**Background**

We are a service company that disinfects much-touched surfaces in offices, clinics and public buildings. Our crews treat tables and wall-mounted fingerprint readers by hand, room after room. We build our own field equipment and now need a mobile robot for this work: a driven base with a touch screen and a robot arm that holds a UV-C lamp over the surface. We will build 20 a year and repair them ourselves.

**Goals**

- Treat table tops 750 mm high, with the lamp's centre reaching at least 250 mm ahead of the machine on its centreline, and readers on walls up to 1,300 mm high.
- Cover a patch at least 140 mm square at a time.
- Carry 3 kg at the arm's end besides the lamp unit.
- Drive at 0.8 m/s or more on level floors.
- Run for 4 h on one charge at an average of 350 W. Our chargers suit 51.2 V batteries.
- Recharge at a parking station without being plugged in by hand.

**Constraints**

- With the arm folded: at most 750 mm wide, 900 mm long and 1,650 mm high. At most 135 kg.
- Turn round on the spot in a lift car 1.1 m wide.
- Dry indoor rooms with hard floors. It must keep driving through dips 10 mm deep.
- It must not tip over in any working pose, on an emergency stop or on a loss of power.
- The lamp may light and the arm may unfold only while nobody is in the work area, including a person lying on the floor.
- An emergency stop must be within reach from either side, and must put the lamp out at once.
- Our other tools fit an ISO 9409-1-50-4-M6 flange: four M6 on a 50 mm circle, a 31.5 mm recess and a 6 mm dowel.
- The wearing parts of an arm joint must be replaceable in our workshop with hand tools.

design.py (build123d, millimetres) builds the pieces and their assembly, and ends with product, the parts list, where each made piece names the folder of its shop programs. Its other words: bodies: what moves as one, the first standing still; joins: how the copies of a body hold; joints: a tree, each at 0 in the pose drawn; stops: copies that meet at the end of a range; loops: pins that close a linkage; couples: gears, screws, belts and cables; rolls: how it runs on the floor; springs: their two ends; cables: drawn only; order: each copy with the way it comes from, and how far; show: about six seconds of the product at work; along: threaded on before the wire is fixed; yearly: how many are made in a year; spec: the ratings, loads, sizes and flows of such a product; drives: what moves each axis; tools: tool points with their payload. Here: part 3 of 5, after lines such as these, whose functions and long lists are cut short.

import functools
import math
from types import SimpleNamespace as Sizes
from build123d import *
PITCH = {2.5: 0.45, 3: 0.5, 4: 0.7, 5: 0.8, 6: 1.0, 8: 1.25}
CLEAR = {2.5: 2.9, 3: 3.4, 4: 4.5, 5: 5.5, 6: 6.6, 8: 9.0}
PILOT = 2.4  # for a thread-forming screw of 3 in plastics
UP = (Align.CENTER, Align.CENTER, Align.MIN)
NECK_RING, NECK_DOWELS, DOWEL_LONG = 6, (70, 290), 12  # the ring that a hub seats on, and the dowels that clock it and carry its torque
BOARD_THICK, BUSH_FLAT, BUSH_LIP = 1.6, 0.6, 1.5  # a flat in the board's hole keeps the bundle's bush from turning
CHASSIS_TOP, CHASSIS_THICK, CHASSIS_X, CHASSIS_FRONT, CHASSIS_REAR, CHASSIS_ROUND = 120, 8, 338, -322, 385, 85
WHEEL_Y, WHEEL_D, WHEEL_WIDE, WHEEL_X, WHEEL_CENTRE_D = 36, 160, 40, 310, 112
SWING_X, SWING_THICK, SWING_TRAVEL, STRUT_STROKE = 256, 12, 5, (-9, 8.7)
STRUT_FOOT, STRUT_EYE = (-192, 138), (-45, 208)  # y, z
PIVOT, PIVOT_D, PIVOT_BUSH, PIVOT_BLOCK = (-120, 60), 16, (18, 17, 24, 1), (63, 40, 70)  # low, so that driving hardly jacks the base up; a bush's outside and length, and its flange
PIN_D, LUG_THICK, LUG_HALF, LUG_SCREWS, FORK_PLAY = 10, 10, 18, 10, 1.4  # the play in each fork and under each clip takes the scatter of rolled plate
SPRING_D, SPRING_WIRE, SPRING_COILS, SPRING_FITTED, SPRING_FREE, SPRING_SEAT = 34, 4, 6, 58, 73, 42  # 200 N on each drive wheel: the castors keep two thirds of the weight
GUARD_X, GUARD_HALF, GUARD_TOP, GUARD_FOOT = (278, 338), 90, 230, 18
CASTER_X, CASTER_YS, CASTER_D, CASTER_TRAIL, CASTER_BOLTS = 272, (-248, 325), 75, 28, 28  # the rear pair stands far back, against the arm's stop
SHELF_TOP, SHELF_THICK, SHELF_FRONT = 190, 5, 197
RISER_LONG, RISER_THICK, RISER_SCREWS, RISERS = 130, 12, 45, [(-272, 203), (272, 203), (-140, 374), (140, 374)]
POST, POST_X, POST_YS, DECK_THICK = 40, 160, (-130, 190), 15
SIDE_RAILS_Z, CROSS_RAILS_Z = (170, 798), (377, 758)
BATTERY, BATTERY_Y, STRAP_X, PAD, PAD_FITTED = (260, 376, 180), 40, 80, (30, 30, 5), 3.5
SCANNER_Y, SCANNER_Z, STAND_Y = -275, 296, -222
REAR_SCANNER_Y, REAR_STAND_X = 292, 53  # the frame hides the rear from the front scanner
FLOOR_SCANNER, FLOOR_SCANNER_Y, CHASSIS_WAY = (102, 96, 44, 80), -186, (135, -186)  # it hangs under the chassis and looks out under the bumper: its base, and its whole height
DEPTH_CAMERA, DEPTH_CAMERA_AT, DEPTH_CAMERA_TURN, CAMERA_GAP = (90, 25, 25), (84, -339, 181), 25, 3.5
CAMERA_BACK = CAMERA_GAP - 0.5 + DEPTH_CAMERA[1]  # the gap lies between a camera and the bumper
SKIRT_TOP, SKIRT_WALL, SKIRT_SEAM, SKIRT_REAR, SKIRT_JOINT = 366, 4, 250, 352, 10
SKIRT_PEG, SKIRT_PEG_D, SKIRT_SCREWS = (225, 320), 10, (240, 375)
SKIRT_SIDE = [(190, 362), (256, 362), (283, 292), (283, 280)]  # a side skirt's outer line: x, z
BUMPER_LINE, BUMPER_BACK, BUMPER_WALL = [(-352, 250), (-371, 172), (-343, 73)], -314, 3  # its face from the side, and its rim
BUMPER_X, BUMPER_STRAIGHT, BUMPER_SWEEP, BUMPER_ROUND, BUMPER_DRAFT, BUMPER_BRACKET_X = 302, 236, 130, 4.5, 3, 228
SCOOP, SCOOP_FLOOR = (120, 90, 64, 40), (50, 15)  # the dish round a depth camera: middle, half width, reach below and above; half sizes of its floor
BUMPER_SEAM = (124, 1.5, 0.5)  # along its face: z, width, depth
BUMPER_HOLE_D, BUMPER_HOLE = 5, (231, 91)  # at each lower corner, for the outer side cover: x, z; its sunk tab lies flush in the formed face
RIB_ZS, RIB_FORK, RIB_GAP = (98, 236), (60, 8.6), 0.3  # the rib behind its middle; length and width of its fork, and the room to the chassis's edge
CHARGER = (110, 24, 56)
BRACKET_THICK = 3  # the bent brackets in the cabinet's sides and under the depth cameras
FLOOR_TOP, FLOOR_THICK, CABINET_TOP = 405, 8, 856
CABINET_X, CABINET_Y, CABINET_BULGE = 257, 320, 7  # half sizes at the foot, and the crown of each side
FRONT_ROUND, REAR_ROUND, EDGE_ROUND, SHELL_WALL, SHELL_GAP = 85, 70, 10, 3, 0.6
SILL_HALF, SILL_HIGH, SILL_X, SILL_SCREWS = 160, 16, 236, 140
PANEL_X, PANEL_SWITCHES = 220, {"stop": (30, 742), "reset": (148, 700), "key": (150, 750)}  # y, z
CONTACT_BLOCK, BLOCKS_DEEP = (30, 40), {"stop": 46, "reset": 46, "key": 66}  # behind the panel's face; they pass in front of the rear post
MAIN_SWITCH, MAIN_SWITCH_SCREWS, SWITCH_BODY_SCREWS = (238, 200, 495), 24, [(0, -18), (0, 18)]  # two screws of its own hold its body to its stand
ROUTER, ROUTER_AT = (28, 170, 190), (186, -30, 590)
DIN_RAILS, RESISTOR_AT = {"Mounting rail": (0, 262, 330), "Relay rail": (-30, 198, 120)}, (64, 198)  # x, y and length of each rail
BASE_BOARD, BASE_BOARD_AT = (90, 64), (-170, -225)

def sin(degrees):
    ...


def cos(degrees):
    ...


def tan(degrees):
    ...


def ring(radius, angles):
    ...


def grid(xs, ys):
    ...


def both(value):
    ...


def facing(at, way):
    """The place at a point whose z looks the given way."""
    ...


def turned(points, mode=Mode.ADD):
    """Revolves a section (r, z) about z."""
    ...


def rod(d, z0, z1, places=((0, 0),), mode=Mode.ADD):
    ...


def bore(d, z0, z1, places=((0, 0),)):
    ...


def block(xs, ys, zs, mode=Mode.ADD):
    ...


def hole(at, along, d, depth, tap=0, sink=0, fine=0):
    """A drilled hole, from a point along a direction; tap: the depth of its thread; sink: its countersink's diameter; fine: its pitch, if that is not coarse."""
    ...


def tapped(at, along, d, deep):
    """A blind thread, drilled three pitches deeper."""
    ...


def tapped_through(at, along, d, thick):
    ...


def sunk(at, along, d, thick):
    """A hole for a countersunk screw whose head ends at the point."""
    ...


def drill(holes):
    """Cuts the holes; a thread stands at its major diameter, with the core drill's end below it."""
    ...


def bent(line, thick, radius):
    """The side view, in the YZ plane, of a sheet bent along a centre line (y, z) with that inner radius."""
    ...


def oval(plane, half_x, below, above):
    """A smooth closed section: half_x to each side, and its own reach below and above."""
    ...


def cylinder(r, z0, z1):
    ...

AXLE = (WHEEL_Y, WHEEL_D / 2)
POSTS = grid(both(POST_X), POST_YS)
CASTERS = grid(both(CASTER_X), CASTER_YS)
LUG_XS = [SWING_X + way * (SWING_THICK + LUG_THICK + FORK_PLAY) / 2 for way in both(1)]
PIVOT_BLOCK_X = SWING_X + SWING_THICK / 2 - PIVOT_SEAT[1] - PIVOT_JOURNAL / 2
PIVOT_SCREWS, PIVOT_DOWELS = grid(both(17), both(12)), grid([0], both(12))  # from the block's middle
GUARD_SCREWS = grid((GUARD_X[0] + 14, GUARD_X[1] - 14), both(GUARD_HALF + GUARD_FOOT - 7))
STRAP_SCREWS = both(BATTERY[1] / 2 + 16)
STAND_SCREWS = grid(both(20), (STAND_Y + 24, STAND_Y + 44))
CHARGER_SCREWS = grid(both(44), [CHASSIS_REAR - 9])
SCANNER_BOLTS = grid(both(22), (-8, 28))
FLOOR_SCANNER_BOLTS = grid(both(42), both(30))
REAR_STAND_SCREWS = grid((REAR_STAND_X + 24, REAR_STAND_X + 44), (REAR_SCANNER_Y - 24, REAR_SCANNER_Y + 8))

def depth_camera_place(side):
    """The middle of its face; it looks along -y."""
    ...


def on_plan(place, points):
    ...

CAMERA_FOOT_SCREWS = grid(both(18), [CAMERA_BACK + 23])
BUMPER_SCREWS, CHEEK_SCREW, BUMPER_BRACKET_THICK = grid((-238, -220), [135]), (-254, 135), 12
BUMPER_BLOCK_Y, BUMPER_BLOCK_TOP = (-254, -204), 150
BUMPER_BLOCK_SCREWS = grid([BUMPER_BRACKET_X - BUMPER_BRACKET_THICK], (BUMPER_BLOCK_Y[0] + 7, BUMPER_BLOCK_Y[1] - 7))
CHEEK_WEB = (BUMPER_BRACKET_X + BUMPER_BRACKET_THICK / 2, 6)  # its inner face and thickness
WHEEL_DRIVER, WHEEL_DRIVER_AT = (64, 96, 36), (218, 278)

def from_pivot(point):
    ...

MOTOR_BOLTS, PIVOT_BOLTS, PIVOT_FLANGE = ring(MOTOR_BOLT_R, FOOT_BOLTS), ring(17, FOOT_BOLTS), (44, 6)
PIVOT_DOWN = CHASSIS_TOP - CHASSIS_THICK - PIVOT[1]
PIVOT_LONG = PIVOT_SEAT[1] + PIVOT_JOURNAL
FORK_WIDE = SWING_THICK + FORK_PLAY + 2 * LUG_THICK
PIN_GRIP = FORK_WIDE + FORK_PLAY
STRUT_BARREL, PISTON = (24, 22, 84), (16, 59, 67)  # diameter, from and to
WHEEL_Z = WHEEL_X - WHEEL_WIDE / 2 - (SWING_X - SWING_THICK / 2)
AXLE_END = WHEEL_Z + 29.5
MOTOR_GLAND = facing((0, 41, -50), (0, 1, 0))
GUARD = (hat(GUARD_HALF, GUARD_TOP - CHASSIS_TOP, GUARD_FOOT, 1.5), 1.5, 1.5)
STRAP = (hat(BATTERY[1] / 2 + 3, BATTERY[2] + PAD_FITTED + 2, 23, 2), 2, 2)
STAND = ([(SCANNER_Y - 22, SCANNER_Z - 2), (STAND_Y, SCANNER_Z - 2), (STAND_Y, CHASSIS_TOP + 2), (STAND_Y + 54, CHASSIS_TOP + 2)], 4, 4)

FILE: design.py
REAR_STAND = ([(-32, SCANNER_Z - 2), (REAR_STAND_X, SCANNER_Z - 2), (REAR_STAND_X, SHELF_TOP + 2), (REAR_STAND_X + 54, SHELF_TOP + 2)], 4, 4)


def make_guard():
    middle, half = sum(GUARD_X) / 2, (GUARD_X[1] - GUARD_X[0]) / 2
    with BuildPart() as guard:
        extrude(bent(*GUARD), amount=half, both=True)
        bore(CLEAR[4], 0, 2, [(x - middle, y) for x, y in GUARD_SCREWS])
    return guard.part


CASTER_HIGH = CHASSIS_TOP - CHASSIS_THICK


def make_caster_plate():
    with BuildPart() as plate:
        with BuildSketch(Plane.XY.offset(CASTER_HIGH)):
            RectangleRounded(72, 72, 8)
        extrude(amount=-4)
        turned([(0, CASTER_HIGH - 4), (23, CASTER_HIGH - 4), (23, CASTER_HIGH - 12), (6, CASTER_HIGH - 12), (6, CASTER_HIGH - 20.2), (12, CASTER_HIGH - 20.2), (12, CASTER_HIGH - 24), (0, CASTER_HIGH - 24)])
        bore(CLEAR[6], CASTER_HIGH - 4, CASTER_HIGH, grid(both(CASTER_BOLTS), both(CASTER_BOLTS)))
    return plate.part


def make_caster_fork():
    """The wheel trails toward -y."""
    top, axle = CASTER_HIGH - 12.1, CASTER_D / 2
    with BuildPart() as fork:
        with BuildSketch(Plane.YZ):
            Polygon((-CASTER_TRAIL - 9, axle), (-CASTER_TRAIL + 7, axle - 5), (18, top - 24), (18, top - 4), (-20, top - 4), align=None)
            with Locations((-CASTER_TRAIL, axle)):
                Circle(10)
        extrude(amount=17, both=True)
        block(both(14), both(60), (0, top - 8), Mode.SUBTRACT)
        rod(48, top - 8, top)
        bore(12.1, top - 8, top)
        with Locations((0, -CASTER_TRAIL, axle)):
            Cylinder(4, 40, rotation=(0, 90, 0))
            with Locations((-19.5, 0, 0), (19.5, 0, 0)):
                Cylinder(6.5, 5, rotation=(0, 90, 0))
    return fork.part


def make_caster_wheel():
    with BuildPart() as wheel:
        Cylinder(CASTER_D / 2, 25)
        fillet(wheel.edges().filter_by(GeomType.CIRCLE), 7)
        Cylinder(10, 27.6)
        Cylinder(4.05, 30, mode=Mode.SUBTRACT)
    return wheel.part


# ================================================================ base: skirts and bumper
LEDGE_Z = SKIRT_TOP - SKIRT_WALL / 2
FRONT_SKIRT = ([(BUMPER_LINE[0][0] + SKIRT_WALL / 2, SKIRT_SEAM + 0.8), (-337, LEDGE_Z), (POST_YS[0] - POST / 2 - 6, LEDGE_Z)], SKIRT_WALL, 8)
REAR_SKIRT = ([(POST_YS[1] + POST / 2 + 6, LEDGE_Z), (SKIRT_REAR + SKIRT_WALL / 2, LEDGE_Z), (SKIRT_REAR + SKIRT_WALL / 2, SHELF_TOP + SKIRT_WALL / 2),
               (CHASSIS_REAR - 1, SHELF_TOP + SKIRT_WALL / 2)], SKIRT_WALL, 8)
FRONT_SKIRT_X, LEDGE_X = 240, 262


def make_front_skirt():
    with BuildPart() as skirt:
        extrude(bent(*FRONT_SKIRT), amount=LEDGE_X, both=True)
        foot, brow = [Vector(0, y, z) for y, z in FRONT_SKIRT[0][:2]]
        with BuildSketch(Plane(foot, (1, 0, 0), Vector(1, 0, 0).cross(brow - foot))):
            with Locations(*grid(both(FRONT_SKIRT_X + 30), [40])):
                RectangleRounded(60, 116, 12)
        extrude(amount=SKIRT_WALL, both=True, mode=Mode.SUBTRACT)
        with BuildSketch(Plane.XY.offset(SKIRT_TOP - 10)), Locations((0, SCANNER_Y - 49)):  # open to the rear, so that the skirt slides off past the scanner
            RectangleRounded(104, 200, 14, align=(Align.CENTER, Align.MIN))
        extrude(amount=12, mode=Mode.SUBTRACT)
    return skirt.part


def make_rear_skirt():
    with BuildPart() as skirt:
        extrude(bent(*REAR_SKIRT), amount=296, both=True)
        for side in both(1):
            with BuildSketch(Plane.XZ):
                Polygon(*[(side * x, z) for x, z in [(256, 348), (296, 322), (286, 290), (290, 215), (296, 208), (283, 206), (283, 180), (310, 180), (310, 380), (256, 380)][::side]], align=None)
            extrude(amount=-400, mode=Mode.SUBTRACT)
        with BuildSketch(Plane.XY.offset(SKIRT_TOP - 10)), Locations((0, REAR_SCANNER_Y + 49)):  # open to the front, so that the skirt slides off past the scanner
            RectangleRounded(104, 200, 14, align=(Align.CENTER, Align.MAX))
        extrude(amount=12, mode=Mode.SUBTRACT)
        bore(CLEAR[5], SHELF_TOP, SHELF_TOP + SKIRT_WALL, grid(both(SKIRT_SCREWS[0]), SKIRT_SCREWS[1:]))
    return skirt.part


def side_skirt_body(ys, inset=0):
    (x0, top), (x1, _), (x2, z2), (_, z3) = SKIRT_SIDE
    with BuildPart() as body:
        with BuildSketch(Plane.XZ.offset(-ys[0])):
            Polygon((x0 - inset, z3 - inset), (x2 - inset, z3 - inset), (x2 - inset, z2 - inset / 5), (x1 - inset * 0.7, top - inset), (x0 - inset, top - inset), align=None)
        extrude(amount=ys[0] - ys[1])
        for y in (-40, 150):
            with BuildSketch(Plane((269, y, 327), (0, 1, 0), (cos(21), 0, sin(21))).offset(-5 - inset)), Locations((0, -24)):
                SlotOverall(150 + 2 * inset, 98 + 2 * inset)
            extrude(amount=20, mode=Mode.SUBTRACT)
    return body.part


def skirt_peg(play):
    """It lines the front half of the skirts up with the rear half."""
    r = SKIRT_PEG_D / 2 + play
    return facing((SKIRT_PEG[0], SKIRT_JOINT, SKIRT_PEG[1]), (0, -1, 0)) * (cylinder(r, -1, 5) + Solid.make_cone(r, r - 1.5, 2, Plane.XY.offset(5)))


def make_front_side_skirt(side=1):
    """With the cheek that stands on the chassis, its web to the bumper's gusset, and the two lugs for the corner cover's hinge."""
    nose_x, (x, y), low = FRONT_SKIRT_X - 4, (SKIRT_SIDE[-1][0], -262), SKIRT_SIDE[-1][1]
    with BuildPart() as skirt:
        add(side_skirt_body((-326, SKIRT_JOINT)))
        add(side_skirt_body((-322, SKIRT_JOINT - SKIRT_WALL), SKIRT_WALL), mode=Mode.SUBTRACT)
        with BuildSketch(Plane.XY.offset(low - 1)):
            Polygon((nose_x + 14, -326), (nose_x + 14, -340), (x + 5, -340), (x + 5, y - 8), (x, y), align=None)
        extrude(amount=SKIRT_SIDE[2][1] - low + 1, mode=Mode.SUBTRACT)
        with BuildSketch(Plane.XY.offset(CHASSIS_TOP)):
            Polygon((nose_x + 4, -306), (x - 4, -306), (x, -300), (x, y), (x - 4, y), (x - 4, -302), (nose_x + 4, -302), align=None)
        extrude(amount=SKIRT_SIDE[2][1] - CHASSIS_TOP)
        block((nose_x + 4, x - 2), (-304, -280), (CHASSIS_TOP, CHASSIS_TOP + 6))
        block((nose_x + 6, nose_x + 26), (-330, -304), (256, 262))
        block((nose_x + 6, nose_x + 26), (-330, -304), (270, 276))
        rod(20, 256, 262, [(nose_x + 16, -330)])
        rod(20, 270, 276, [(nose_x + 16, -330)])
        bore(6, 250, 278, [(nose_x + 16, -330)])
        block((CHEEK_WEB[0], sum(CHEEK_WEB) + 1), (-306, -280), (CHASSIS_TOP, BUMPER_BLOCK_TOP + 20))
        block((CHEEK_WEB[0], sum(CHEEK_WEB)), (-306, CHEEK_SCREW[0] + 8), (CHASSIS_TOP, BUMPER_BLOCK_TOP))
        drill([hole((sum(CHEEK_WEB), *CHEEK_SCREW), (-1, 0, 0), CLEAR[5], CHEEK_WEB[1])])
        add(skirt_peg(0.4), mode=Mode.SUBTRACT)
        if side < 0:
            mirror(about=Plane.YZ, mode=Mode.REPLACE)
    return skirt.part


def make_rear_side_skirt(side=1):
    with BuildPart() as skirt:
        add(side_skirt_body((SKIRT_JOINT, SKIRT_REAR - 12)))
        add(side_skirt_body((SKIRT_JOINT + SKIRT_WALL, SKIRT_REAR), SKIRT_WALL), mode=Mode.SUBTRACT)
        with BuildSketch(Plane.XZ.offset(-SKIRT_REAR)):
            Polygon((240, SHELF_TOP), (SKIRT_SIDE[-1][0], SHELF_TOP), SKIRT_SIDE[2], (260, 351), (240, 351), align=None)
        extrude(amount=SKIRT_WALL)
        with BuildSketch(Plane.XZ.offset(-SKIRT_REAR)):
            Polygon((279, 280), SKIRT_SIDE[3], SKIRT_SIDE[2], (260, 351), (256, 351), (279, 291), align=None)
        extrude(amount=14)
        add(skirt_peg(0))
        if side < 0:
            mirror(about=Plane.YZ, mode=Mode.REPLACE)
    return skirt.part


BUMPER_ARC, GLUE_LINE = Edge.make_three_point_arc(*[(0, y, z) for y, z in BUMPER_LINE]), 0.15


def scoop_body(inset):
    """The dish in front of the right depth camera, widened by inset."""
    (middle, half, below, above), camera = SCOOP, Plane(depth_camera_place(1) * Pos(0, -BUMPER_WALL - 0.5, 0) * Rot(90, 0, 0))
    lines = [oval(camera, SCOOP_FLOOR[0], SCOOP_FLOOR[1], SCOOP_FLOOR[1]), oval(Plane.XZ.offset(4 - BUMPER_LINE[1][0]).shift_origin((middle, BUMPER_LINE[1][0] - 4, DEPTH_CAMERA_AT[2])), half, below, above)]
    planes, sections = (camera.offset(-inset), Plane.XZ.offset(4 - BUMPER_LINE[1][0])), ([], [])
    for k in range(24):
        floor, mouth = [line.edge().geom_adaptor().Value(k) for line in lines]
        floor, mouth = Vector(floor), Vector(mouth)
        ends = [p + line.edge().tangent_at(p).cross(mouth - floor).normalized() * inset for p, line in zip((floor, mouth), lines)]
        for plane, points in zip(planes, sections):
            points.append(ends[0] + (ends[1] - ends[0]) * ((plane.origin - ends[0]).dot(plane.z_dir) / (ends[1] - ends[0]).dot(plane.z_dir)))
    return Solid.make_loft([Wire([Edge.make_spline(points, periodic=True, parameters=list(range(25)))]) for points in sections], ruled=True)


def bumper_outline(inset):
    """Seen from the front: x, z."""
    low = BUMPER_LINE[2][1]
    half = [(240 - inset, low + inset), (240 - inset, 100 + inset), (BUMPER_X - inset, 100 + inset), (BUMPER_X - inset, SKIRT_SEAM - inset)]
    with BuildSketch() as outline:
        Polygon(*half, *[(-x, z) for x, z in half[::-1]], align=None)
        fillet(outline.vertices().filter_by(lambda v: abs(v.X) > 260), 30 - inset)
        fillet(outline.vertices().group_by(Axis.Y)[0], 10 - inset)
        fillet(outline.vertices().filter_by(lambda v: abs(v.X) < 245 and 99 < v.Y < 110), 12 + inset)
    return outline.sketch


@functools.cache
def bumper_body(inset=0.0, back=BUMPER_BACK):
    """All that lies behind the bumper's face, or behind the face moved in by inset."""
    centre, radius, pivot = BUMPER_ARC.arc_center, BUMPER_ARC.radius - inset, BUMPER_LINE[1][0] + BUMPER_SWEEP
    a, m, b = [(0, centre.Y - math.sqrt(radius**2 - (z - centre.Z) ** 2), z) for z in (60, 170, 264)]
    side_view = Face(Wire([Edge.make_three_point_arc(a, m, b), *Wire.make_polygon([b, (0, pivot, b[2]), (0, pivot, a[2]), a], close=False).edges()]))
    with BuildPart() as face:
        extrude(side_view, amount=BUMPER_STRAIGHT, both=True)
        for side in both(1):
            revolve(Pos(side * BUMPER_STRAIGHT, 0) * side_view, Axis((side * BUMPER_STRAIGHT, pivot, 0), (0, 0, side)), 90)
    with BuildPart() as body:
        extrude(Plane.XZ.offset(-back) * bumper_outline(inset - (back - BUMPER_BACK) * tan(BUMPER_DRAFT)), amount=90, taper=BUMPER_DRAFT)
        add(face.part, mode=Mode.INTERSECT)
        add([scoop_body(inset), scoop_body(inset).mirror(Plane.YZ)], mode=Mode.SUBTRACT)
        if not inset:
            front = body.faces().filter_by(lambda f: f.geom_type in (GeomType.CYLINDER, GeomType.REVOLUTION))
            rims = [e for f in front for e in f.edges()]
            fillet([e for e in rims if rims.count(e) == 1], BUMPER_ROUND)
    return body.part


def bumper_slots():
    with BuildSketch() as slots, Locations(*grid(both(DEPTH_CAMERA_AT[0] + 1), DEPTH_CAMERA_AT[2:])):
        SlotOverall(76, 19)
    return slots.sketch


SEAM_SWEEP = BUMPER_SWEEP - BUMPER_SEAM[2] + BUMPER_LINE[1][0] - BUMPER_ARC.arc_center.Y + math.sqrt(BUMPER_ARC.radius**2 - (BUMPER_SEAM[0] - BUMPER_ARC.arc_center.Z) ** 2)  # of the seam's floor round each corner


def make_bumper():
    z, wide, _ = BUMPER_SEAM
    with BuildPart() as bumper:
        add(bumper_body())
        add(bumper_body(BUMPER_WALL, BUMPER_BACK + 12), mode=Mode.SUBTRACT)
        extrude(Plane.XZ.offset(290) * bumper_slots(), amount=100, mode=Mode.SUBTRACT)
        drill([hole((x, BUMPER_LINE[1][0], BUMPER_HOLE[1]), (0, 1, 0), BUMPER_HOLE_D, BUMPER_BACK - BUMPER_LINE[1][0]) for x in both(BUMPER_HOLE[0])])
        with BuildSketch(Plane.XY.offset(z)):
            with Locations((0, BUMPER_LINE[1][0])):
                Rectangle(2 * BUMPER_X + 20, BUMPER_SWEEP)
            with Locations((0, BUMPER_LINE[1][0] + BUMPER_SWEEP)):
                SlotCenterToCenter(2 * BUMPER_STRAIGHT, 2 * SEAM_SWEEP, mode=Mode.SUBTRACT)
        extrude(amount=wide / 2, both=True, mode=Mode.SUBTRACT)
    return bumper.part


def bumper_block_holes():
    return [*(tapped_through((y, z, BUMPER_BRACKET_THICK), (0, 0, -1), 6, BUMPER_BRACKET_THICK) for y, z in BUMPER_SCREWS),
            *(tapped((y, CHASSIS_TOP, BUMPER_BRACKET_THICK / 2), (0, 1, 0), 5, 9.5) for _, y in BUMPER_BLOCK_SCREWS)]


def make_bumper_block():
    """x runs to the rear and y up."""
    with BuildPart() as part:
        block(BUMPER_BLOCK_Y, (CHASSIS_TOP, BUMPER_BLOCK_TOP), (0, BUMPER_BRACKET_THICK))
        drill(bumper_block_holes())
    return part.part


def bumper_bracket_holes():
    return [tapped_through((*CHEEK_SCREW, BUMPER_BRACKET_THICK), (0, 0, -1), 5, BUMPER_BRACKET_THICK), *(hole((y, z, BUMPER_BRACKET_THICK), (0, 0, -1), CLEAR[6], BUMPER_BRACKET_THICK + 1) for y, z in BUMPER_SCREWS)]


def make_bumper_bracket():
    """A gusset; x runs to the rear and y up."""
    with BuildPart() as bracket:
        with BuildSketch():
            Polygon((-380, CHASSIS_TOP), (-210, CHASSIS_TOP), (-210, BUMPER_BLOCK_TOP), (-280, BUMPER_BLOCK_TOP), (-340, 236), (-380, 236), align=None)
            with Locations((BUMPER_ARC.arc_center.Y, BUMPER_ARC.arc_center.Z)):
                Circle(BUMPER_ARC.radius - BUMPER_WALL - GLUE_LINE, mode=Mode.INTERSECT)
        extrude(amount=BUMPER_BRACKET_THICK)
        drill(bumper_bracket_holes())
    return bracket.part


def make_bumper_rib():
    """Its fork takes the chassis's front edge, so a knock goes there and not into the cameras; x runs to the rear and y up."""
    (low, top), (long, wide), edge = RIB_ZS, RIB_FORK, CHASSIS_FRONT - RIB_GAP
    with BuildPart() as rib:
        with BuildSketch():
            Polygon((-380, low), (edge + long, low), (edge + long, BUMPER_BLOCK_TOP), (-340, top), (-380, top), align=None)
            with Locations((BUMPER_ARC.arc_center.Y, BUMPER_ARC.arc_center.Z)):
                Circle(BUMPER_ARC.radius - BUMPER_WALL - GLUE_LINE, mode=Mode.INTERSECT)
            with Locations((edge, CHASSIS_TOP - CHASSIS_THICK / 2)):
                Rectangle(2 * long, wide, align=(Align.MIN, Align.CENTER), mode=Mode.SUBTRACT)
        extrude(amount=BUMPER_BRACKET_THICK)
    return rib.part


def make_depth_camera():
    wide, deep, high = DEPTH_CAMERA
    with BuildPart() as camera:
        with BuildSketch(Plane.XZ.offset(-CAMERA_BACK)):
            SlotOverall(wide, high)
        extrude(amount=deep)
        drill([hole((x, CAMERA_BACK - deep, 0), (0, 1, 0), d, 1) for x, d in ((-32, 9), (-15, 8), (4, 7), (32, 9))] + [hole((x, CAMERA_BACK, 0), (0, -1, 0), 3, 6) for x in both(22.5)])
    return camera.part


CAMERA_DOWN, HALF = CHASSIS_TOP - DEPTH_CAMERA_AT[2], BRACKET_THICK / 2
CAMERA_ANGLE = ([(CAMERA_BACK + HALF, 9), (CAMERA_BACK + HALF, CAMERA_DOWN + HALF), (CAMERA_BACK + 32, CAMERA_DOWN + HALF)], BRACKET_THICK, BRACKET_THICK)

def make_camera_angle():
    with BuildPart() as angle:
        extrude(bent(*CAMERA_ANGLE), amount=29, both=True)
        drill([hole((x, CAMERA_BACK - 1, 0), (0, 1, 0), CLEAR[3], BRACKET_THICK + 2) for x in both(22.5)])
        bore(CLEAR[4], CAMERA_DOWN, CAMERA_DOWN + BRACKET_THICK, CAMERA_FOOT_SCREWS)
    return angle.part


# ================================================================ electrics and their brackets unless they stand in the cabinet's sides
def make_battery():
    with BuildPart() as battery:
        Box(*BATTERY, align=UP)
        fillet(battery.edges().filter_by(Axis.Z), 12)
        block(both(25), (130, 165), (BATTERY[2], BATTERY[2] + 16))
    return battery.part


def make_strap():
    with BuildPart() as strap:
        extrude(bent(*STRAP), amount=15, both=True)
        bore(CLEAR[5], 0, 2, grid([0], STRAP_SCREWS))
    return strap.part


def make_battery_pad():
    """Foam, stuck under the strap and drawn as it sits: squeezed by 30% against the battery."""
    with BuildPart() as pad:
        Box(*PAD[:2], PAD_FITTED, align=UP)
    return pad.part


def make_scanner_stand():
    with BuildPart() as stand:
        extrude(bent(*STAND), amount=32, both=True)
        bore(CLEAR[4], CHASSIS_TOP, CHASSIS_TOP + STAND[1], STAND_SCREWS)
        bore(CLEAR[3], SCANNER_Z - STAND[1], SCANNER_Z, [(x, y + SCANNER_Y) for x, y in SCANNER_BOLTS])
    return stand.part


def make_rear_scanner_stand():
    """x runs to the front and y to the right, from under the scanner."""
    with BuildPart() as stand:
        extrude(Pos(10, 0, 0) * bent(*REAR_STAND), amount=26, both=True)
        bore(CLEAR[4], SHELF_TOP, SHELF_TOP + REAR_STAND[1], [(REAR_SCANNER_Y - y, x) for x, y in REAR_STAND_SCREWS])
        bore(CLEAR[3], SCANNER_Z - REAR_STAND[1], SCANNER_Z, [(y, x) for x, y in SCANNER_BOLTS])
    return stand.part


def make_scanner():
    with BuildPart() as scanner:
        with BuildSketch():
            RectangleRounded(102, 96, 14)
        extrude(amount=SKIRT_TOP - SCANNER_Z + 1)
        turned([(0, 71), (38, 71), (38, 92), (35, 96), (0, 96)])
        bore(3, 0, 8, SCANNER_BOLTS)
    return scanner.part


def make_floor_scanner():
    wide, deep, base, high = FLOOR_SCANNER
    with BuildPart() as scanner:
        with BuildSketch():
            RectangleRounded(wide, deep, 14)
        extrude(amount=base)
        turned([(0, base), (38, base), (42, high - 4), (39, high), (0, high)])
        bore(5, 0, 10, FLOOR_SCANNER_BOLTS)
    return scanner.part


CHARGE_PLATE, CHARGE_PLATE_X, CHARGE_Z, CHARGE_SCREWS = (30, 44, 3), 22, CHARGER[2] / 2 + 3, grid([0], both(14))
CHARGE_STUD, LUG_RING, LUG_BARREL = (5, 12), (10, 1), (10.5, 7, 14)  # each plate's stud; the ring lug on it, and its barrel's offset, diameter and length


def make_charger():
    wide, deep, high = CHARGER
    with BuildPart() as part:
        block(both(CHARGE_PLATE_X + CHARGE_PLATE[0] / 2 + 1), (-deep + 9, 9), (0, high))
        block(both(wide / 2), (-deep + 9, 9), (0, 8))
        bore(CLEAR[5], 0, 8, grid(both(CHARGER_SCREWS[1][0]), [0]))
        drill([hole((side * CHARGE_PLATE_X + u, 9, CHARGE_Z + v), (0, -1, 0), PILOT, 12) for side in both(1) for u, v in CHARGE_SCREWS])
        with BuildSketch(Plane.XZ), Locations(*grid(both(CHARGE_PLATE_X - 4), [CHARGE_Z])):  # a pocket for each nut and lug
            SlotOverall(21, 14)
        extrude(amount=deep, both=True, mode=Mode.SUBTRACT)
    return part.part


def charge_plate_holes():
    thick = CHARGE_PLATE[2]
    return [hole((0, 0, thick), (0, 0, -1), CHARGE_STUD[0], thick + 1), *(sunk((u, v, thick), (0, 0, -1), 3, thick + 1) for u, v in CHARGE_SCREWS)]


def make_charge_plate():
    with BuildPart() as plate:
        with BuildSketch():
            RectangleRounded(*CHARGE_PLATE[:2], 3)
        extrude(amount=CHARGE_PLATE[2])
        drill(charge_plate_holes())
    return plate.part


def make_ring_lug():
    """Bent up at a right angle."""
    (across, thick), (off, d, long) = LUG_RING, LUG_BARREL
    with BuildPart() as lug:
        rod(across, 0, thick)
        block((0, off), both(d / 2 - 0.5), (0, thick))
        rod(d, 0, long, [(off, 0)])
        bore(d - 2, long / 3, long, [(off, 0)])
        bore(CHARGE_STUD[0] + 0.3, 0, thick)
    return lug.part


def unit_screws(size):
    """A boxed unit has a flange at each end of y."""
    return grid(both(size[0] / 2 - 10), both(size[1] / 2 + 7))


def make_unit(size, fins=0):
    wide, long, high = size
    with BuildPart() as unit:
        Box(wide, long, high, align=UP)
        fillet(unit.edges().filter_by(Axis.Y).group_by(Axis.Z)[-1], 3)
        block(both(wide / 2), both(long / 2 + 13), (0, 2))
        for k in range(fins):
            x = (k + 0.5) * (wide - 12) / fins - wide / 2 + 6
            block((x - 2, x + 2), (-long / 2 + 22, long / 2), (high - 6, high), Mode.SUBTRACT)
        block(both(wide / 2 - 8), (-long / 2 + 4, -long / 2 + 16), (high, high + 8))
        bore(CLEAR[4], 0, 2, unit_screws(size))
    return unit.part


# On the cabinet's floor: size, place, turn
UNITS = {"Arm controller": ((260, 230, 190), (0, 30), 0), "Computer": ((56, 160, 140), (0, -195), 90), "Converter 24 V": ((50, 100, 90), (-175, 100), 180), "Converter 12 V": ((50, 100, 90), (-175, -42), 180)}
UNIT_PLACES = {name: Pos(*at, FLOOR_TOP) * Rot(0, 0, turn) for name, (_, at, turn) in UNITS.items()}
FANS, FAN_SCREWS = grid(both(200), [272]), [(-25, -25), (25, 25)]
FLOOR_BOLTS = grid(both(100), POST_YS)
RESISTOR_SCREWS, RESISTOR_PINS = [(-11, -20), (11, 20)], (34, 8)
FLOOR_WAYS, FLOOR_WAY_D = grid([156], (-85, -35, 15, 65, 115)), 24
BASE_BOARD_SCREWS = grid(both(BASE_BOARD[0] / 2 - 4), both(BASE_BOARD[1] / 2 - 4))
ROUTER_FOOT = grid([ROUTER_AT[0] + 17], (ROUTER_AT[1] - 60, ROUTER_AT[1] + 60))
SWITCH_FOOT = grid([MAIN_SWITCH[0] - 19], (MAIN_SWITCH[1] - 24, MAIN_SWITCH[1] + 24))


def floor_holes():
    m4 = [p for name, (size, *_) in UNITS.items() for p in on_plan(UNIT_PLACES[name], unit_screws(size))] + [(x + u, y + v) for x, y in FANS for u, v in FAN_SCREWS]
    m4 += [(x + u, y) for x, y, long in DIN_RAILS.values() for u, _ in rail_screws(long)] + grid(both(SILL_X - 8), both(SILL_SCREWS - 20)) + ROUTER_FOOT + SWITCH_FOOT
    m3 = on_plan(Pos(BASE_BOARD_AT), BASE_BOARD_SCREWS) + on_plan(Pos(RESISTOR_AT), RESISTOR_SCREWS)
    plain = ((CLEAR[6], FLOOR_BOLTS), (10, [(x + u, y + v) for x, y in FANS for u, v in ring(21, range(0, 360, 40))]))  # the fans' inlets are too small for a finger
    return [*(tapped_through((x, y, FLOOR_THICK), (0, 0, -1), d, FLOOR_THICK) for d, places in ((4, m4), (3, m3)) for x, y in places),
            *(hole((x, y, FLOOR_THICK), (0, 0, -1), d, FLOOR_THICK + 1) for d, places in plain for x, y in places)]


def make_floor():
    with BuildPart() as floor:
        with BuildSketch() as plan:
            with BuildLine():
                for side in both(1):
                    Line((-CABINET_X, side * CABINET_Y), (CABINET_X, side * CABINET_Y))
                    ThreePointArc((side * CABINET_X, -CABINET_Y), (side * (CABINET_X + CABINET_BULGE), 0), (side * CABINET_X, CABINET_Y))
            make_face()
            fillet(plan.vertices(), EDGE_ROUND)
            with Locations(*POSTS):
                RectangleRounded(POST + 2, POST + 2, 2, mode=Mode.SUBTRACT)
        extrude(amount=FLOOR_THICK)
        bore(FLOOR_WAY_D, 0, FLOOR_THICK, FLOOR_WAYS)
        drill(floor_holes())
    return floor.part


def make_fan():
    with BuildPart() as fan:
        with BuildSketch():
            RectangleRounded(60, 60, 4)
            Circle(28, mode=Mode.SUBTRACT)
            Circle(13)
            with PolarLocations(20, 7):
                Rectangle(19, 5, rotation=25)
        extrude(amount=15)
        bore(CLEAR[4], 0, 15, FAN_SCREWS)
    return fan.part


def make_fan_guard():
    with BuildPart() as guard:
        with BuildSketch():
            RectangleRounded(60, 60, 4)
            for r in (28, 21, 14):
                Circle(r, mode=Mode.SUBTRACT)
                Circle(r - 5)
            for angle in both(45):
                Rectangle(58, 2, rotation=angle)
        extrude(amount=2)
        bore(CLEAR[4], 0, 2, FAN_SCREWS)
    return guard.part


def rail_screws(long):
    return grid(both(long / 2 - 7), [0])


def make_din_rail(long):
    """EN 60715, 35 x 7.5."""
    half = [(13.5, 0), (13.5, 6.5), (17.5, 6.5), (17.5, 7.5), (12.5, 7.5), (12.5, 1)]
    with BuildPart() as rail:
        with BuildSketch(Plane.YZ):
            Polygon(*half, *[(-y, z) for y, z in half[::-1]], align=None)
        extrude(amount=long / 2, both=True)
        bore(CLEAR[4], 0, 1, rail_screws(long))
    return rail.part


DIN_UNITS = {"Fuse block": (72, 70, "Mounting rail", [114]), "Contactor": (45, 80, "Mounting rail", [55, 9]), "Safety relay": (90, 90, "Mounting rail", [-60]), "Output fuses": (44, 70, "Mounting rail", [-128]),
             "Precharge relay": (18, 80, "Relay rail", [4]), "Lamp relay": (18, 80, "Relay rail", [-15, -34]), "Network switch": (30, 80, "Relay rail", [-59])}  # width, height, rail, places


def make_din_unit(wide, high):
    catch = [(15.5, 7.5), (15.5, 24), (17.6, 24), (17.6, 6.45), (16.9, 6.45), (17.9, 4), (19.2, 4), (19.2, 24), (21, 24), (21, 10)]
    half = [*catch, (26, 10), (26, high - 18), (16, high - 18), (16, high)]
    with BuildPart() as unit:
        with BuildSketch(Plane.YZ):
            Polygon(*half, *[(-y, z) for y, z in half[::-1]], align=None)
        extrude(amount=wide / 2, both=True)
        bore(5, high - 22, high - 18, grid(both(wide / 4), both(21)))
    return unit.part


def make_resistor():
    """In a ribbed aluminium case, with a pin at each end."""
    with BuildPart() as resistor:
        block(both(8), both(25), (0, 16))
        for z in (6, 10):
            for side in both(1):
                block((side * 6.5, side * 8), both(25), (z, z + 2), Mode.SUBTRACT)
        for x, y in RESISTOR_SCREWS:
            block((0, math.copysign(15, x)), (y - 5, y + 5), (0, 2.5))
        with Locations((0, 0, RESISTOR_PINS[1])):
            Cylinder(1.5, 2 * RESISTOR_PINS[0], rotation=(90, 0, 0))
        bore(CLEAR[3], 0, 2.5, RESISTOR_SCREWS)
    return resistor.part


def make_base_board():
    with BuildPart() as board:
        block(both(BASE_BOARD[0] / 2), both(BASE_BOARD[1] / 2), (0, BOARD_THICK))
        bore(3.2, 0, BOARD_THICK, BASE_BOARD_SCREWS)
    return board.part


# Brackets in the right side: their x runs to the front and their y outward
SIDEWAYS = Rot(0, 0, -90)
PANEL = ([(POST_X + POST / 2 + HALF, SIDE_RAILS_Z[1] + 12), (POST_X + POST / 2 + HALF, 779), (PANEL_X - HALF, 779), (PANEL_X - HALF, 672)], BRACKET_THICK, BRACKET_THICK)
PANEL_SPAN, PANEL_BOLTS = (0, 174), (20, 140)
STOP_HALF, STOP_SCREW = 48, 30  # the left stop button's bracket: half its width, and its screws from the middle
STOP_BOLTS = [PANEL_SWITCHES["stop"][0] + v for v in both(STOP_SCREW)]
ROUTER_STAND = ([(ROUTER_AT[0] - HALF, ROUTER_AT[2] + 80), (ROUTER_AT[0] - HALF, FLOOR_TOP + HALF), (ROUTER_AT[0] + 28, FLOOR_TOP + HALF)], BRACKET_THICK, BRACKET_THICK)
SWITCH_STAND = ([(MAIN_SWITCH[0] - 32, FLOOR_TOP + HALF), (MAIN_SWITCH[0] - HALF, FLOOR_TOP + HALF), (MAIN_SWITCH[0] - HALF, MAIN_SWITCH[2] + 38)], BRACKET_THICK, BRACKET_THICK)
ROUTER_BOLTS = grid(both(50), both(60))


def side_holes(d, x, places):
    drill([hole((-y, x + 1, z), (0, -1, 0), d, BRACKET_THICK + 2) for y, z in places])


def make_switch_panel():
    with BuildPart() as panel:
        extrude(Pos(-PANEL_SPAN[1], 0, 0) * bent(*PANEL), amount=PANEL_SPAN[1] - PANEL_SPAN[0], dir=(1, 0, 0))
        side_holes(22.5, PANEL_X, PANEL_SWITCHES.values())
        side_holes(CLEAR[6], PANEL[0][0][0] + HALF, grid(PANEL_BOLTS, SIDE_RAILS_Z[1:]))
    return panel.part


def make_stop_bracket():
    """For the left stop button: bent like the switch panel, and drawn round its own middle."""
    with BuildPart() as bracket:
        extrude(bent(*PANEL), amount=STOP_HALF, both=True)
        side_holes(22.5, PANEL_X, [(0, PANEL_SWITCHES["stop"][1])])
        side_holes(CLEAR[6], PANEL[0][0][0] + HALF, grid(both(STOP_SCREW), SIDE_RAILS_Z[1:]))
    return bracket.part


def make_router_stand():
    with BuildPart() as stand:
        extrude(Pos(-ROUTER_AT[1], 0, 0) * bent(*ROUTER_STAND), amount=72, both=True)
        side_holes(CLEAR[4], ROUTER_AT[0], [(ROUTER_AT[1] + u, ROUTER_AT[2] + v) for u, v in ROUTER_BOLTS])
        bore(CLEAR[4], FLOOR_TOP, FLOOR_TOP + BRACKET_THICK, [(-y, x) for x, y in ROUTER_FOOT])
    return stand.part


def make_switch_stand():
    x, y, z = MAIN_SWITCH
    with BuildPart() as stand:
        extrude(Pos(-y, 0, 0) * bent(*SWITCH_STAND), amount=36, both=True)
        side_holes(CLEAR[4], x, [(y + u, z + v) for u, v in SWITCH_BOLTS + SWITCH_BODY_SCREWS])
        side_holes(12, x, [(y, z)])
        bore(CLEAR[4], FLOOR_TOP, FLOOR_TOP + BRACKET_THICK, [(-v, u) for u, v in SWITCH_FOOT])
    return stand.part


# Things on those brackets: z looks out of the cabinet's side, y up
def make_router():
    thick, wide, high = ROUTER
    with BuildPart() as router:
        with BuildSketch():
            RectangleRounded(wide, high, 10)
        extrude(amount=thick - 8)
        block((20, wide / 2), (28, 52), (thick - 9, thick - 8), Mode.SUBTRACT)
        for x, y, lean, long in ((-74, 30, 0, 175), (-58, 30, 22, 175), (-74, -80, 12, 170), (-58, -80, 28, 160)):
            rod(13, thick - 8, thick + 5, [(x, y)])
            with Locations(Pos(x, y, thick - (y > 0)) * Rot(0, 0, -lean) * Rot(-90, 0, 0)):
                Cone(5, 3.5, long, align=UP)
        bore(4, 0, 8, ROUTER_BOLTS)
    return router.part


SWITCH_DEEP = 26


def make_stop_button():
    with BuildPart() as button:
        rod(22, -SWITCH_DEEP, 2)
        turned([(0, 2), (15, 2), (15, 14), (12, 14), (12, 30), (20, 32), (20, 40), (16, 45), (0, 47)])
    return button.part


def make_stop_guard():
    with BuildPart() as guard:
        turned([(11.2, 0), (36, 0), (40, 6), (40, 44), (37, 44), (37, 7), (34, 2), (11.2, 2)])
        block(both(50), both(15), (14, 50), Mode.SUBTRACT)
    return guard.part


def make_reset_button():
    with BuildPart() as button:
        rod(22, -SWITCH_DEEP, 0)
        turned([(0, 0), (14, 0), (14, 12), (11, 12), (11, 26), (18, 28), (18, 33), (0, 36)])
    return button.part


def make_key_switch():
    with BuildPart() as switch:
        rod(22, -SWITCH_DEEP, 0)
        turned([(0, 0), (14, 0), (14, 22), (12, 22), (12, 26), (14, 26), (14, 40), (9, 40), (9, 37), (0, 37)])
    return switch.part


def make_contact_block(deep):
    """A switch's contacts, on the holder that latches onto its barrel behind the nut."""
    wide, high = CONTACT_BLOCK
    with BuildPart() as part:
        block(both(wide / 2), both(high / 2), (-15, -deep))
        bore(22, 0, -SWITCH_DEEP)
        for x in both(wide / 6):
            block((x - 0.25, x + 0.25), both(high / 2), (-SWITCH_DEEP - 2, -deep), Mode.SUBTRACT)
    return part.part


def make_switch_nut():
    with BuildPart() as nut:
        with BuildSketch():
            RegularPolygon(13, 8, major_radius=False)
            Circle(11, mode=Mode.SUBTRACT)
        extrude(amount=-6)
    return nut.part


SWITCH_BOLTS = grid(both(MAIN_SWITCH_SCREWS), both(MAIN_SWITCH_SCREWS))


def make_main_switch():
    with BuildPart() as body:
        block(both(31), both(36), (-BRACKET_THICK, -54))
        for x in (-20, 0, 20):
            for y in both(36):
                block((x - 7, x + 7), (y - 8, y + 8), (-20, -44), Mode.SUBTRACT)
        bore(4, -BRACKET_THICK, -12, SWITCH_BOLTS + SWITCH_BODY_SCREWS)
    return body.part


def make_switch_plate():
    with BuildPart() as plate:
        with BuildSketch():
            RectangleRounded(76, 76, 6)
        extrude(amount=8)
        rod(56, 8, 22)
        bore(46, 10, 22)
        bore(10, 0, 10)
        for y in both(9):
            block(both(30), (y - 4, y + 4), (12, 19), Mode.SUBTRACT)
        bore(CLEAR[4], 0, 8, SWITCH_BOLTS)
        bore(9, 0, 3, SWITCH_BODY_SCREWS)
    return plate.part


def make_switch_knob():
    with BuildPart() as knob:
        rod(45, 10, 24)
        rod(10, -BRACKET_THICK, 10)
        with BuildSketch(Plane.XY.offset(24)):
            SlotOverall(58, 14, rotation=90)
        extrude(amount=18, taper=6)
    return knob.part


def make_adapter():
    with BuildPart() as box:
        Box(54, 18, 46, align=UP)
        fillet(box.edges().filter_by(Axis.X), 3)
    return box.part


# ================================================================ where everything sits, and the order in which it goes together
PLACES, PIECES, BODIES, JOINS, JOINTS, COUPLES, DRIVES, ORDER = {}, {}, {"frame": []}, [], [], [], [], []
X, Y, Z = Vector(1, 0, 0), Vector(0, 1, 0), Vector(0, 0, 1)
WHITE, ORANGE, SILVER, BLACK = "#f4f4f1 paint", "#f7691c paint", "aluminium", "black plastic"
ALUMINIUM, SHEET, CAST, STEEL = "aluminium 6061-T6", "aluminium 5052-H32", "aluminium A356", "mild steel S235"


def listed(vector):
    return [round(v, 3) + 0.0 for v in vector]


def point(place, *at):
    return listed((place * Pos(*at)).position)


def way(place, direction=Z):
    return (place * Pos(direction)).position - place.position


def made(piece, material, finish, **more):
    PIECES[piece] = {"folder": piece.lower().replace(" ", "_"), "material": material, "finish": finish, **more}
    return piece


def bought(piece, name, finish, grams, material=None, threads=(), **more):
    PIECES[piece] = {"bought": name, "finish": finish, "grams": grams, **({"material": material} if material else {}), **({"threads": list(threads)} if threads else {}), **more}
    return piece


def thread(d, start, end, male=False, pitch=None):
    return {"male": male, "d": d, "pitch": pitch or PITCH[d], "from": listed(start), "to": listed(end)}


def nuts(d, places, z0, z1):
    return [thread(d, (x, y, z0), (x, y, z1)) for x, y in places]


def standard(piece, name, finish=None):
    PIECES[piece] = {"bought": name, **({"finish": finish} if finish else {})}
    return piece


def copy(piece, place, body="frame"):
    PLACES.setdefault(piece, []).append(place)
    BODIES.setdefault(body, []).append(name := f"{piece}-{len(PLACES[piece])}")
    return name


def step(steps, names, direction=None, travel=0):
    steps.append({"put": names, **({"from": listed(direction), "travel": travel} if direction else {})})


def fit(steps, piece, place, direction=None, travel=0, body="frame"):
    step(steps, [name := copy(piece, place, body)], direction, travel)
    return name


def fit_group(steps, name, group, direction, travel):
    steps.append({"group": name, "steps": group})
    step(steps, ["@" + name], direction, travel)


def screw_piece(kind, d, long):
    """Screws in metal go in with a removable thread locker, which is not listed among the joins"""
    piece = f"{kind} M{d}x{long}"
    if norm := {"Cap screw": "ISO4762", "Button screw": "ISO7380", "Sunk screw": "ISO10642", "Set screw": "ISO4026"}.get(kind):
        return standard(piece, f"{norm} M{d}x{long}", "zinc steel" if kind == "Button screw" else "blackened steel")
    head = 0 if kind == "Pan plastic screw" else -1.9
    name = f"thread-forming screw for plastics {d} x {long}, {'countersunk' if head else 'pan'} head"
    return bought(f"{kind} {d}x{long}", name, "blackened steel", round(0.007 * d * d * long, 1), "steel C45", [thread(d, (0, 0, head), (0, 0, -long), True, -1.1)])


def screws(steps, kind, d, long, seats, body="frame", travel=0):
    """Seats have their z looking out of the work; screws that come the same way go in one step."""
    piece, ways = screw_piece(kind, d, long), {}
    for seat in seats:
        ways.setdefault(tuple(listed(way(seat))), []).append(copy(piece, seat, body))
    for direction, names in ways.items():
        step(steps, names, direction, travel or long + 12)


def fit_dowels(steps, d, places, direction, body="frame"):
    piece = standard("Dowel" if d == 6 else f"Dowel {d}", f"ISO2338 {d}x{DOWEL_LONG}")
    step(steps, names := [copy(piece, place, body) for place in places], direction, 30)
    return names


def seats(place, points, z, down=False):
    return [place * Pos(x, y, z) * Rot(180 * down, 0, 0) for x, y in points]


def join(how, *names):
    JOINS.extend([names[0], other, how] for other in names[1:])


def hinge(name, on, moves, at, axis, limits=None, **more):
    JOINTS.append({"name": name, "type": "hinge", "on": on, "moves": moves, "at": listed(at), "axis": listed(axis), **({"range": list(limits)} if limits else {}), **more})


HERE, CHASSIS = Location(), Pos(0, 0, CHASSIS_TOP)
UNDER_CHASSIS, FLOOR, SCANNER = Pos(0, 0, CHASSIS_TOP - CHASSIS_THICK), Pos(0, 0, FLOOR_TOP), Pos(0, SCANNER_Y, SCANNER_Z)
REAR_SCANNER = Pos(0, REAR_SCANNER_Y, SCANNER_Z) * Rot(0, 0, 180)
fit(ORDER, made("Chassis plate", ALUMINIUM, SILVER), UNDER_CHASSIS)
WHEELS, LOOPS, SPRINGS, STOPS = [], [], [], []


def fit_pin(at, side, body="frame"):
    """A clevis pin from the outside, and its clip."""
    place = facing((side * (SWING_X + FORK_WIDE / 2), *at), (-side, 0, 0))
    pin = fit(ORDER, made("Clevis pin", "steel C45", "zinc steel"), place, X * side, 60, body)
    fit(ORDER, standard("Clip", "DIN6799 8"), Plane(point(place, 0, 0, PIN_GRIP + 0.05), -Z, way(place)).location, Z, 40, body)
    return pin


def fit_drive(side, label):
    arm_body, wheel_body, out = f"{label} swing arm", f"{label} wheel", X * side
    for x in LUG_XS:
        fit(ORDER, made("Lug", ALUMINIUM, SILVER), outward(side * x - LUG_THICK / 2, STRUT_FOOT[0], CHASSIS_TOP), Z, 60)
        screws(ORDER, "Cap screw", 5, 16, seats(UNDER_CHASSIS, [(side * x, STRUT_FOOT[0] + v) for v in both(LUG_SCREWS)], 0, True))
    group, place = [], UNDER_CHASSIS * Pos(side * PIVOT_BLOCK_X, PIVOT[0])
    bearer = fit(group, made("Pivot block", ALUMINIUM, SILVER), place)
    bush = bought("Pivot bush", "flanged plain bearing bush 16 x 18 x 17, PTFE lined", "bronze", 8, "phosphor bronze")
    join("press", bearer, *[fit(group, bush, place * facing((end * PIVOT_BLOCK[0] / 2, 0, -PIVOT_DOWN), X * end), X * end, 30) for end in both(1)])
    join("press", bearer, *fit_dowels(group, 6, seats(place, PIVOT_DOWELS, -DOWEL_LONG / 2), Z))
    fit_group(ORDER, f"{label} pivot block", group, -Z, 30)
    screws(ORDER, "Cap screw", 6, 20, seats(place, PIVOT_SCREWS, CHASSIS_THICK))
    group, place = [], Plane((side * (SWING_X - SWING_THICK / 2), *AXLE), Y * side, out).location
    arm_place = outward(side * SWING_X - SWING_THICK / 2, *PIVOT)
    arm = fit(group, made("Swing arm", ALUMINIUM, SILVER), arm_place, body=arm_body)
    join("press", arm, fit(group, bought("Bush", "plain bearing bush 10 x 12 x 12, PTFE lined", "bronze", 3, "phosphor bronze"), arm_place * Pos(*from_pivot(STRUT_EYE)), out, 30, arm_body))
    unit = "flat brushless motor 48 V 250 W with planetary gearbox 25:1, encoder and power-off brake"
    motor = copy(bought("Gearmotor", unit, "black paint", 3000, threads=[*nuts(6, MOTOR_BOLTS, 0, -14), thread(12, MOTOR_GLAND.position, point(MOTOR_GLAND, 0, 0, -10), pitch=1.5)]), place, arm_body)
    axle = copy(bought("Gearmotor shaft", unit, "steel", 300, "steel C45", nuts(6, [(0, 0)], AXLE_END, AXLE_END - 16)), place, wheel_body)
    step(group, [motor, axle], -out, 100)
    screws(group, "Cap screw", 6, 20, seats(place, MOTOR_BOLTS, SWING_THICK), arm_body)
    fit(group, standard("Cable gland", "GLAND M12", BLACK), place * MOTOR_GLAND, Z, 30, arm_body)
    fit(group, bought("Key", "parallel key DIN 6885 B 6 x 6 x 25", "steel", 7, "steel C45"), place, Z, 30, wheel_body)
    unit = "drive wheel 160 x 40, polyurethane on an aluminium centre, keyed bore 20"
    centre, tyre = copy(bought("Wheel centre", unit, "#e6e4dc paint", 700, ALUMINIUM), place, wheel_body), copy(bought("Tyre", unit, "#1c2a66 plastic", 480, "TPU"), place, wheel_body)
    step(group, [centre, tyre], out, 60)
    washer = bought("Wheel washer", "shaft end washer 6.6 x 28 x 3", "zinc steel", 13, "mild steel S235")
    fit(group, washer, place * Pos(0, 0, WHEEL_Z + 30), out, 30, wheel_body)
    screws(group, "Button screw", 6, 16, seats(place, [(0, 0)], WHEEL_Z + 33), wheel_body)
    fit_group(ORDER, f"{label} drive", group, -Z, 160)
    place = Plane((side * (SWING_X + SWING_THICK / 2), *PIVOT), Y, -out).location
    fit(ORDER, made("Pivot shaft", "steel C45", "zinc steel"), place, out, 100, arm_body)
    screws(ORDER, "Cap screw", 5, 16, seats(place, PIVOT_BOLTS, -PIVOT_FLANGE[1], True), arm_body)
    fit(ORDER, washer, place * Pos(0, 0, PIVOT_LONG), -out, 20, arm_body)
    screws(ORDER, "Button screw", 6, 16, seats(place, [(0, 0)], PIVOT_LONG + 3), arm_body)
    along = Vector(0, STRUT_EYE[0] - STRUT_FOOT[0], STRUT_EYE[1] - STRUT_FOOT[1]).normalized()
    strut, group, unit = Plane((side * SWING_X, *STRUT_FOOT), X, along).location, [], "coil-over oil damper, 163 mm between eyes, 18 mm stroke, with a screwed spring collar, without spring"
    threads = [[thread(STRUT_BARREL[0], (0, 0, start), (0, 0, end), male, 1)] for start, end, male in ((*STRUT_BARREL[1:], True), (SPRING_SEAT - 6, SPRING_SEAT, False))]
    body, piston = copy(bought("Strut body", unit, SILVER, 115, threads=threads[0]), strut, f"{label} strut"), copy(bought("Strut rod", unit, "zinc steel", 150), strut, f"{label} strut rod")
    step(group, [body, piston])
    spring = fit(group, made("Strut spring", "spring steel", "#6f9a3a paint"), strut * Pos(0, 0, SPRING_SEAT), -along, 120, f"{label} strut")
    fit(group, bought("Strut collar", "spring collar M24 x 1, 36 across", SILVER, 9, ALUMINIUM, threads[1]), strut, -along, 60, f"{label} strut")
    fit_group(ORDER, f"{label} strut", group, Vector(0, -along.Z, along.Y), 120)
    fit_pin(STRUT_FOOT, side)
    fit_pin(STRUT_EYE, side, f"{label} strut rod")
    guard = CHASSIS * Pos(side * sum(GUARD_X) / 2, WHEEL_Y)
    fit(ORDER, made("Wheel guard", "stainless steel 304", "stainless steel"), guard, Z, 120)
    screws(ORDER, "Button screw", 4, 8, seats(CHASSIS, [(side * x, WHEEL_Y + y) for x, y in GUARD_SCREWS], GUARD[1]))
    hinge(f"{label} suspension", "frame", arm_body, (side * SWING_X, *PIVOT), X, both(SWING_TRAVEL), holds_by="load")
    hinge(f"{label} wheel", arm_body, wheel_body, (side * WHEEL_X, *AXLE), X)
    hinge(f"{label} strut", "frame", f"{label} strut", strut.position, X, both(4.5))
    JOINTS.append({"name": f"{label} strut stroke", "type": "slide", "on": f"{label} strut", "moves": f"{label} strut rod", "at": listed(strut.position), "axis": listed(along), "range": list(STRUT_STROKE)})
    LOOPS.append({"between": [f"{label} strut rod", arm_body], "at": [side * SWING_X, *STRUT_EYE], "axis": [1, 0, 0]})
    STOPS.extend({"joint": f"{label} strut stroke", "at": end, "between": [piston, body]} for end in STRUT_STROKE)
    SPRINGS.append({"copy": spring, "from": [f"{label} strut", point(strut, 0, 0, SPRING_SEAT)], "to": [f"{label} strut rod", point(strut, 0, 0, SPRING_SEAT + SPRING_FITTED)]})
    DRIVES.append({"joint": f"{label} wheel", "by": [motor, axle], "rated": 10, "peak": 25, "speed": 720, "brake": True})
    WHEELS.append([f"{label} wheel", tyre])


def fit_caster(number, x, y):
    unit, place, fork, wheel = "swivel castor 75 mm, polyurethane, 100 kg", Pos(x, y), f"caster fork {number}", f"caster wheel {number}"
    axle = place * Pos(0, -CASTER_TRAIL, CASTER_D / 2) * Rot(0, 90, 0)
    parts = [copy(bought("Caster plate", unit, "zinc steel", 230, "mild steel S235"), place), copy(bought("Caster fork", unit, "blackened steel", 250, "mild steel S235"), place, fork),
             copy(bought("Caster wheel", unit, "#7d7358 plastic", 140, "TPU"), axle, wheel)]
    step(ORDER, parts, -Z, 60)
    screws(ORDER, "Button screw", 6, 12, seats(place, grid(both(CASTER_BOLTS), both(CASTER_BOLTS)), CASTER_HIGH - 4, True))
    hinge(f"caster swivel {number}", "frame", fork, (x, y, CASTER_HIGH - 12), Z)
    hinge(wheel, fork, wheel, axle.position, X)
    WHEELS.append([wheel, parts[2]])


def fit_unit(piece, size, place):
    fit(ORDER, piece, place, Z, size[2] + 420)
    screws(ORDER, "Cap screw", 4, 8 if place.position.Z > SHELF_TOP + 1 else 6, seats(place, unit_screws(size), 2))


def fit_base():
    fit_drive(1, "right")
    fit_drive(-1, "left")
    for side in both(1):
        fit(ORDER, made("Bumper block", ALUMINIUM, SILVER), outward(side * BUMPER_BLOCK_SCREWS[0][0] - BUMPER_BRACKET_THICK / 2, 0, 0), Z, 40)
        screws(ORDER, "Cap screw", 5, 16, seats(UNDER_CHASSIS, [(side * x, y) for x, y in BUMPER_BLOCK_SCREWS], 0, True))
    for number, (x, y) in enumerate(CASTERS, 1):
        fit_caster(number, x, y)
    place, unit = UNDER_CHASSIS * Pos(0, FLOOR_SCANNER_Y), "safety laser scanner 275 degrees, 3 m, 24 V 4 W, with switched field sets, contour as reference, two safety outputs and Ethernet"
    fit(ORDER, bought("Floor scanner", "low " + unit, BLACK, 670, threads=nuts(5, FLOOR_SCANNER_BOLTS, 0, 10)), place * Rot(0, 180, 0), -Z, 25)
    screws(ORDER, "Sunk screw", 5, 16, seats(place, FLOOR_SCANNER_BOLTS, CHASSIS_THICK))
    scanner = bought("Laser scanner", unit, BLACK, 480, threads=nuts(3, SCANNER_BOLTS, 0, 8))
    fit(ORDER, bought("Battery", "LiFePO4 battery 51.2 V 36 Ah with protection board, thermistor, 63 A fuse, and a charge port behind a diode and a 20 A fuse", "#24282c paint", 18000), CHASSIS * Pos(0, BATTERY_Y), Z, 220)
    for x in both(STRAP_X):
        group, pad = [], bought("Battery pad", "self-adhesive foam pad 30 x 30 x 5", "black rubber", 1, "foam")
        strap = fit(group, made("Battery strap", SHEET, SILVER), CHASSIS * Pos(x, BATTERY_Y))
        step(group, pads := [copy(pad, seat) for seat in seats(CHASSIS, [(x, BATTERY_Y + y) for y in both(BATTERY[1] / 2 - PAD[1] / 2 - 3)], BATTERY[2])], -Z, 200)
        join("glue", strap, *pads)
        fit_group(ORDER, f"{'right' if x > 0 else 'left'} battery strap", group, Z, 220)
        screws(ORDER, "Cap screw", 5, 10, seats(CHASSIS, [(x, BATTERY_Y + y) for y in STRAP_SCREWS], 2))
    group, place = [], CHASSIS * Pos(0, CHARGER_SCREWS[0][1])
    fit(group, made("Charging block", "PA12", BLACK), place)
    for side in both(1):
        contact, plate = [], Plane(point(place, side * CHARGE_PLATE_X, 9, CHARGE_Z), X * -side, Y).location
        back = plate * Rot(180, 0, 0)
        face = fit(contact, made("Charging plate", "copper", "nickel"), plate)
        join("press", face, fit(contact, standard("Charging stud", "STUD M{}x{}".format(*CHARGE_STUD)), back * Pos(0, 0, -CHARGE_PLATE[2]), Y, 20))
        fit(contact, bought("Ring lug", "crimp ring lug M5, 4 mm2, right angle", "tin", 2, "copper"), back, -Y, 20)
        fit(contact, standard("Lock nut M5", "ISO7040 M5"), back * Pos(0, 0, LUG_RING[1]), -Y, 20)
        fit_group(group, f"{'plus' if side > 0 else 'minus'} contact", contact, Y, 30)
        screws(group, "Sunk plastic screw", 3, 12, seats(plate, CHARGE_SCREWS, CHARGE_PLATE[2]))
    fit_group(ORDER, "charging contacts", group, Z, 80)
    screws(ORDER, "Cap screw", 5, 16, seats(CHASSIS, CHARGER_SCREWS, 8))
    for side in both(1):
        group, place, back = [], depth_camera_place(side), CAMERA_BACK
        fit(group, made("Camera angle", STEEL, "zinc steel"), place)
        fit(group, bought("Depth camera", "stereo depth camera 90 x 25 x 25, USB 5 V 3.5 W", "#15151a plastic", 72, threads=[thread(3, (x, back, 0), (x, back - 6, 0)) for x in both(22.5)]), place, way(place, -Y), 30)
        screws(group, "Cap screw", 3, 6, [place * facing((x, back + BRACKET_THICK, 0), Y) for x in both(22.5)])
        fit_group(ORDER, f"depth camera {side + 1}", group, way(place, -Y), 90)
        screws(ORDER, "Cap screw", 4, 10, seats(place, CAMERA_FOOT_SCREWS, CAMERA_DOWN + BRACKET_THICK))
    fit(ORDER, made("Scanner stand", STEEL, "zinc steel"), HERE, Z, 200)
    screws(ORDER, "Cap screw", 4, 10, seats(CHASSIS, STAND_SCREWS, STAND[1]))
    fit(ORDER, scanner, SCANNER, Z, 30)
    screws(ORDER, "Cap screw", 3, 8, seats(SCANNER, SCANNER_BOLTS, -STAND[1], True), travel=200)
    for x, y in RISERS:
        fit(ORDER, made("Riser", ALUMINIUM, SILVER), Plane((x, y + RISER_THICK / 2, CHASSIS_TOP), X, -Y).location, Z, 90)
    riser_screws = [(x + u, y) for x, y in RISERS for u in both(RISER_SCREWS)]
    screws(ORDER, "Cap screw", 5, 16, seats(UNDER_CHASSIS, riser_screws, 0, True))
    fit(ORDER, made("Rear shelf", ALUMINIUM, SILVER), Pos(0, 0, SHELF_TOP - SHELF_THICK), Z, 150)
    for kind, under_skirt in (("Button screw", False), ("Sunk screw", True)):
        screws(ORDER, kind, 5, 16, seats(HERE, [(x, y) for x, y in riser_screws if (y > SKIRT_REAR) == under_skirt], SHELF_TOP))
    group = []
    fit(group, made("Rear scanner stand", STEEL, "zinc steel"), Pos(0, REAR_SCANNER_Y) * SIDEWAYS)
    fit(group, scanner, REAR_SCANNER, Z, 30)
    screws(group, "Cap screw", 3, 8, seats(REAR_SCANNER, SCANNER_BOLTS, -REAR_STAND[1], True))
    fit_group(ORDER, "rear scanner", group, Z, 40)
    screws(ORDER, "Cap screw", 4, 8, seats(HERE, REAR_STAND_SCREWS, SHELF_TOP + REAR_STAND[1]))
    for side in both(1):
        fit_unit(bought("Wheel driver", "brushless servo driver 48 V 10 A, 20 A peak, CAN, safe torque off, safe speed outputs, brake output and brake release input", "#2a2d3a paint", 380), WHEEL_DRIVER, Pos(side * WHEEL_DRIVER_AT[0], WHEEL_DRIVER_AT[1], SHELF_TOP))


def fit_frame():
    step(ORDER, [copy(made("Post", "aluminium 6063-T6", SILVER), CHASSIS * Pos(x, y)) for x, y in POSTS], Z, 220)
    screws(ORDER, "Cap screw", 8, 25, seats(UNDER_CHASSIS, POSTS, 0, True))
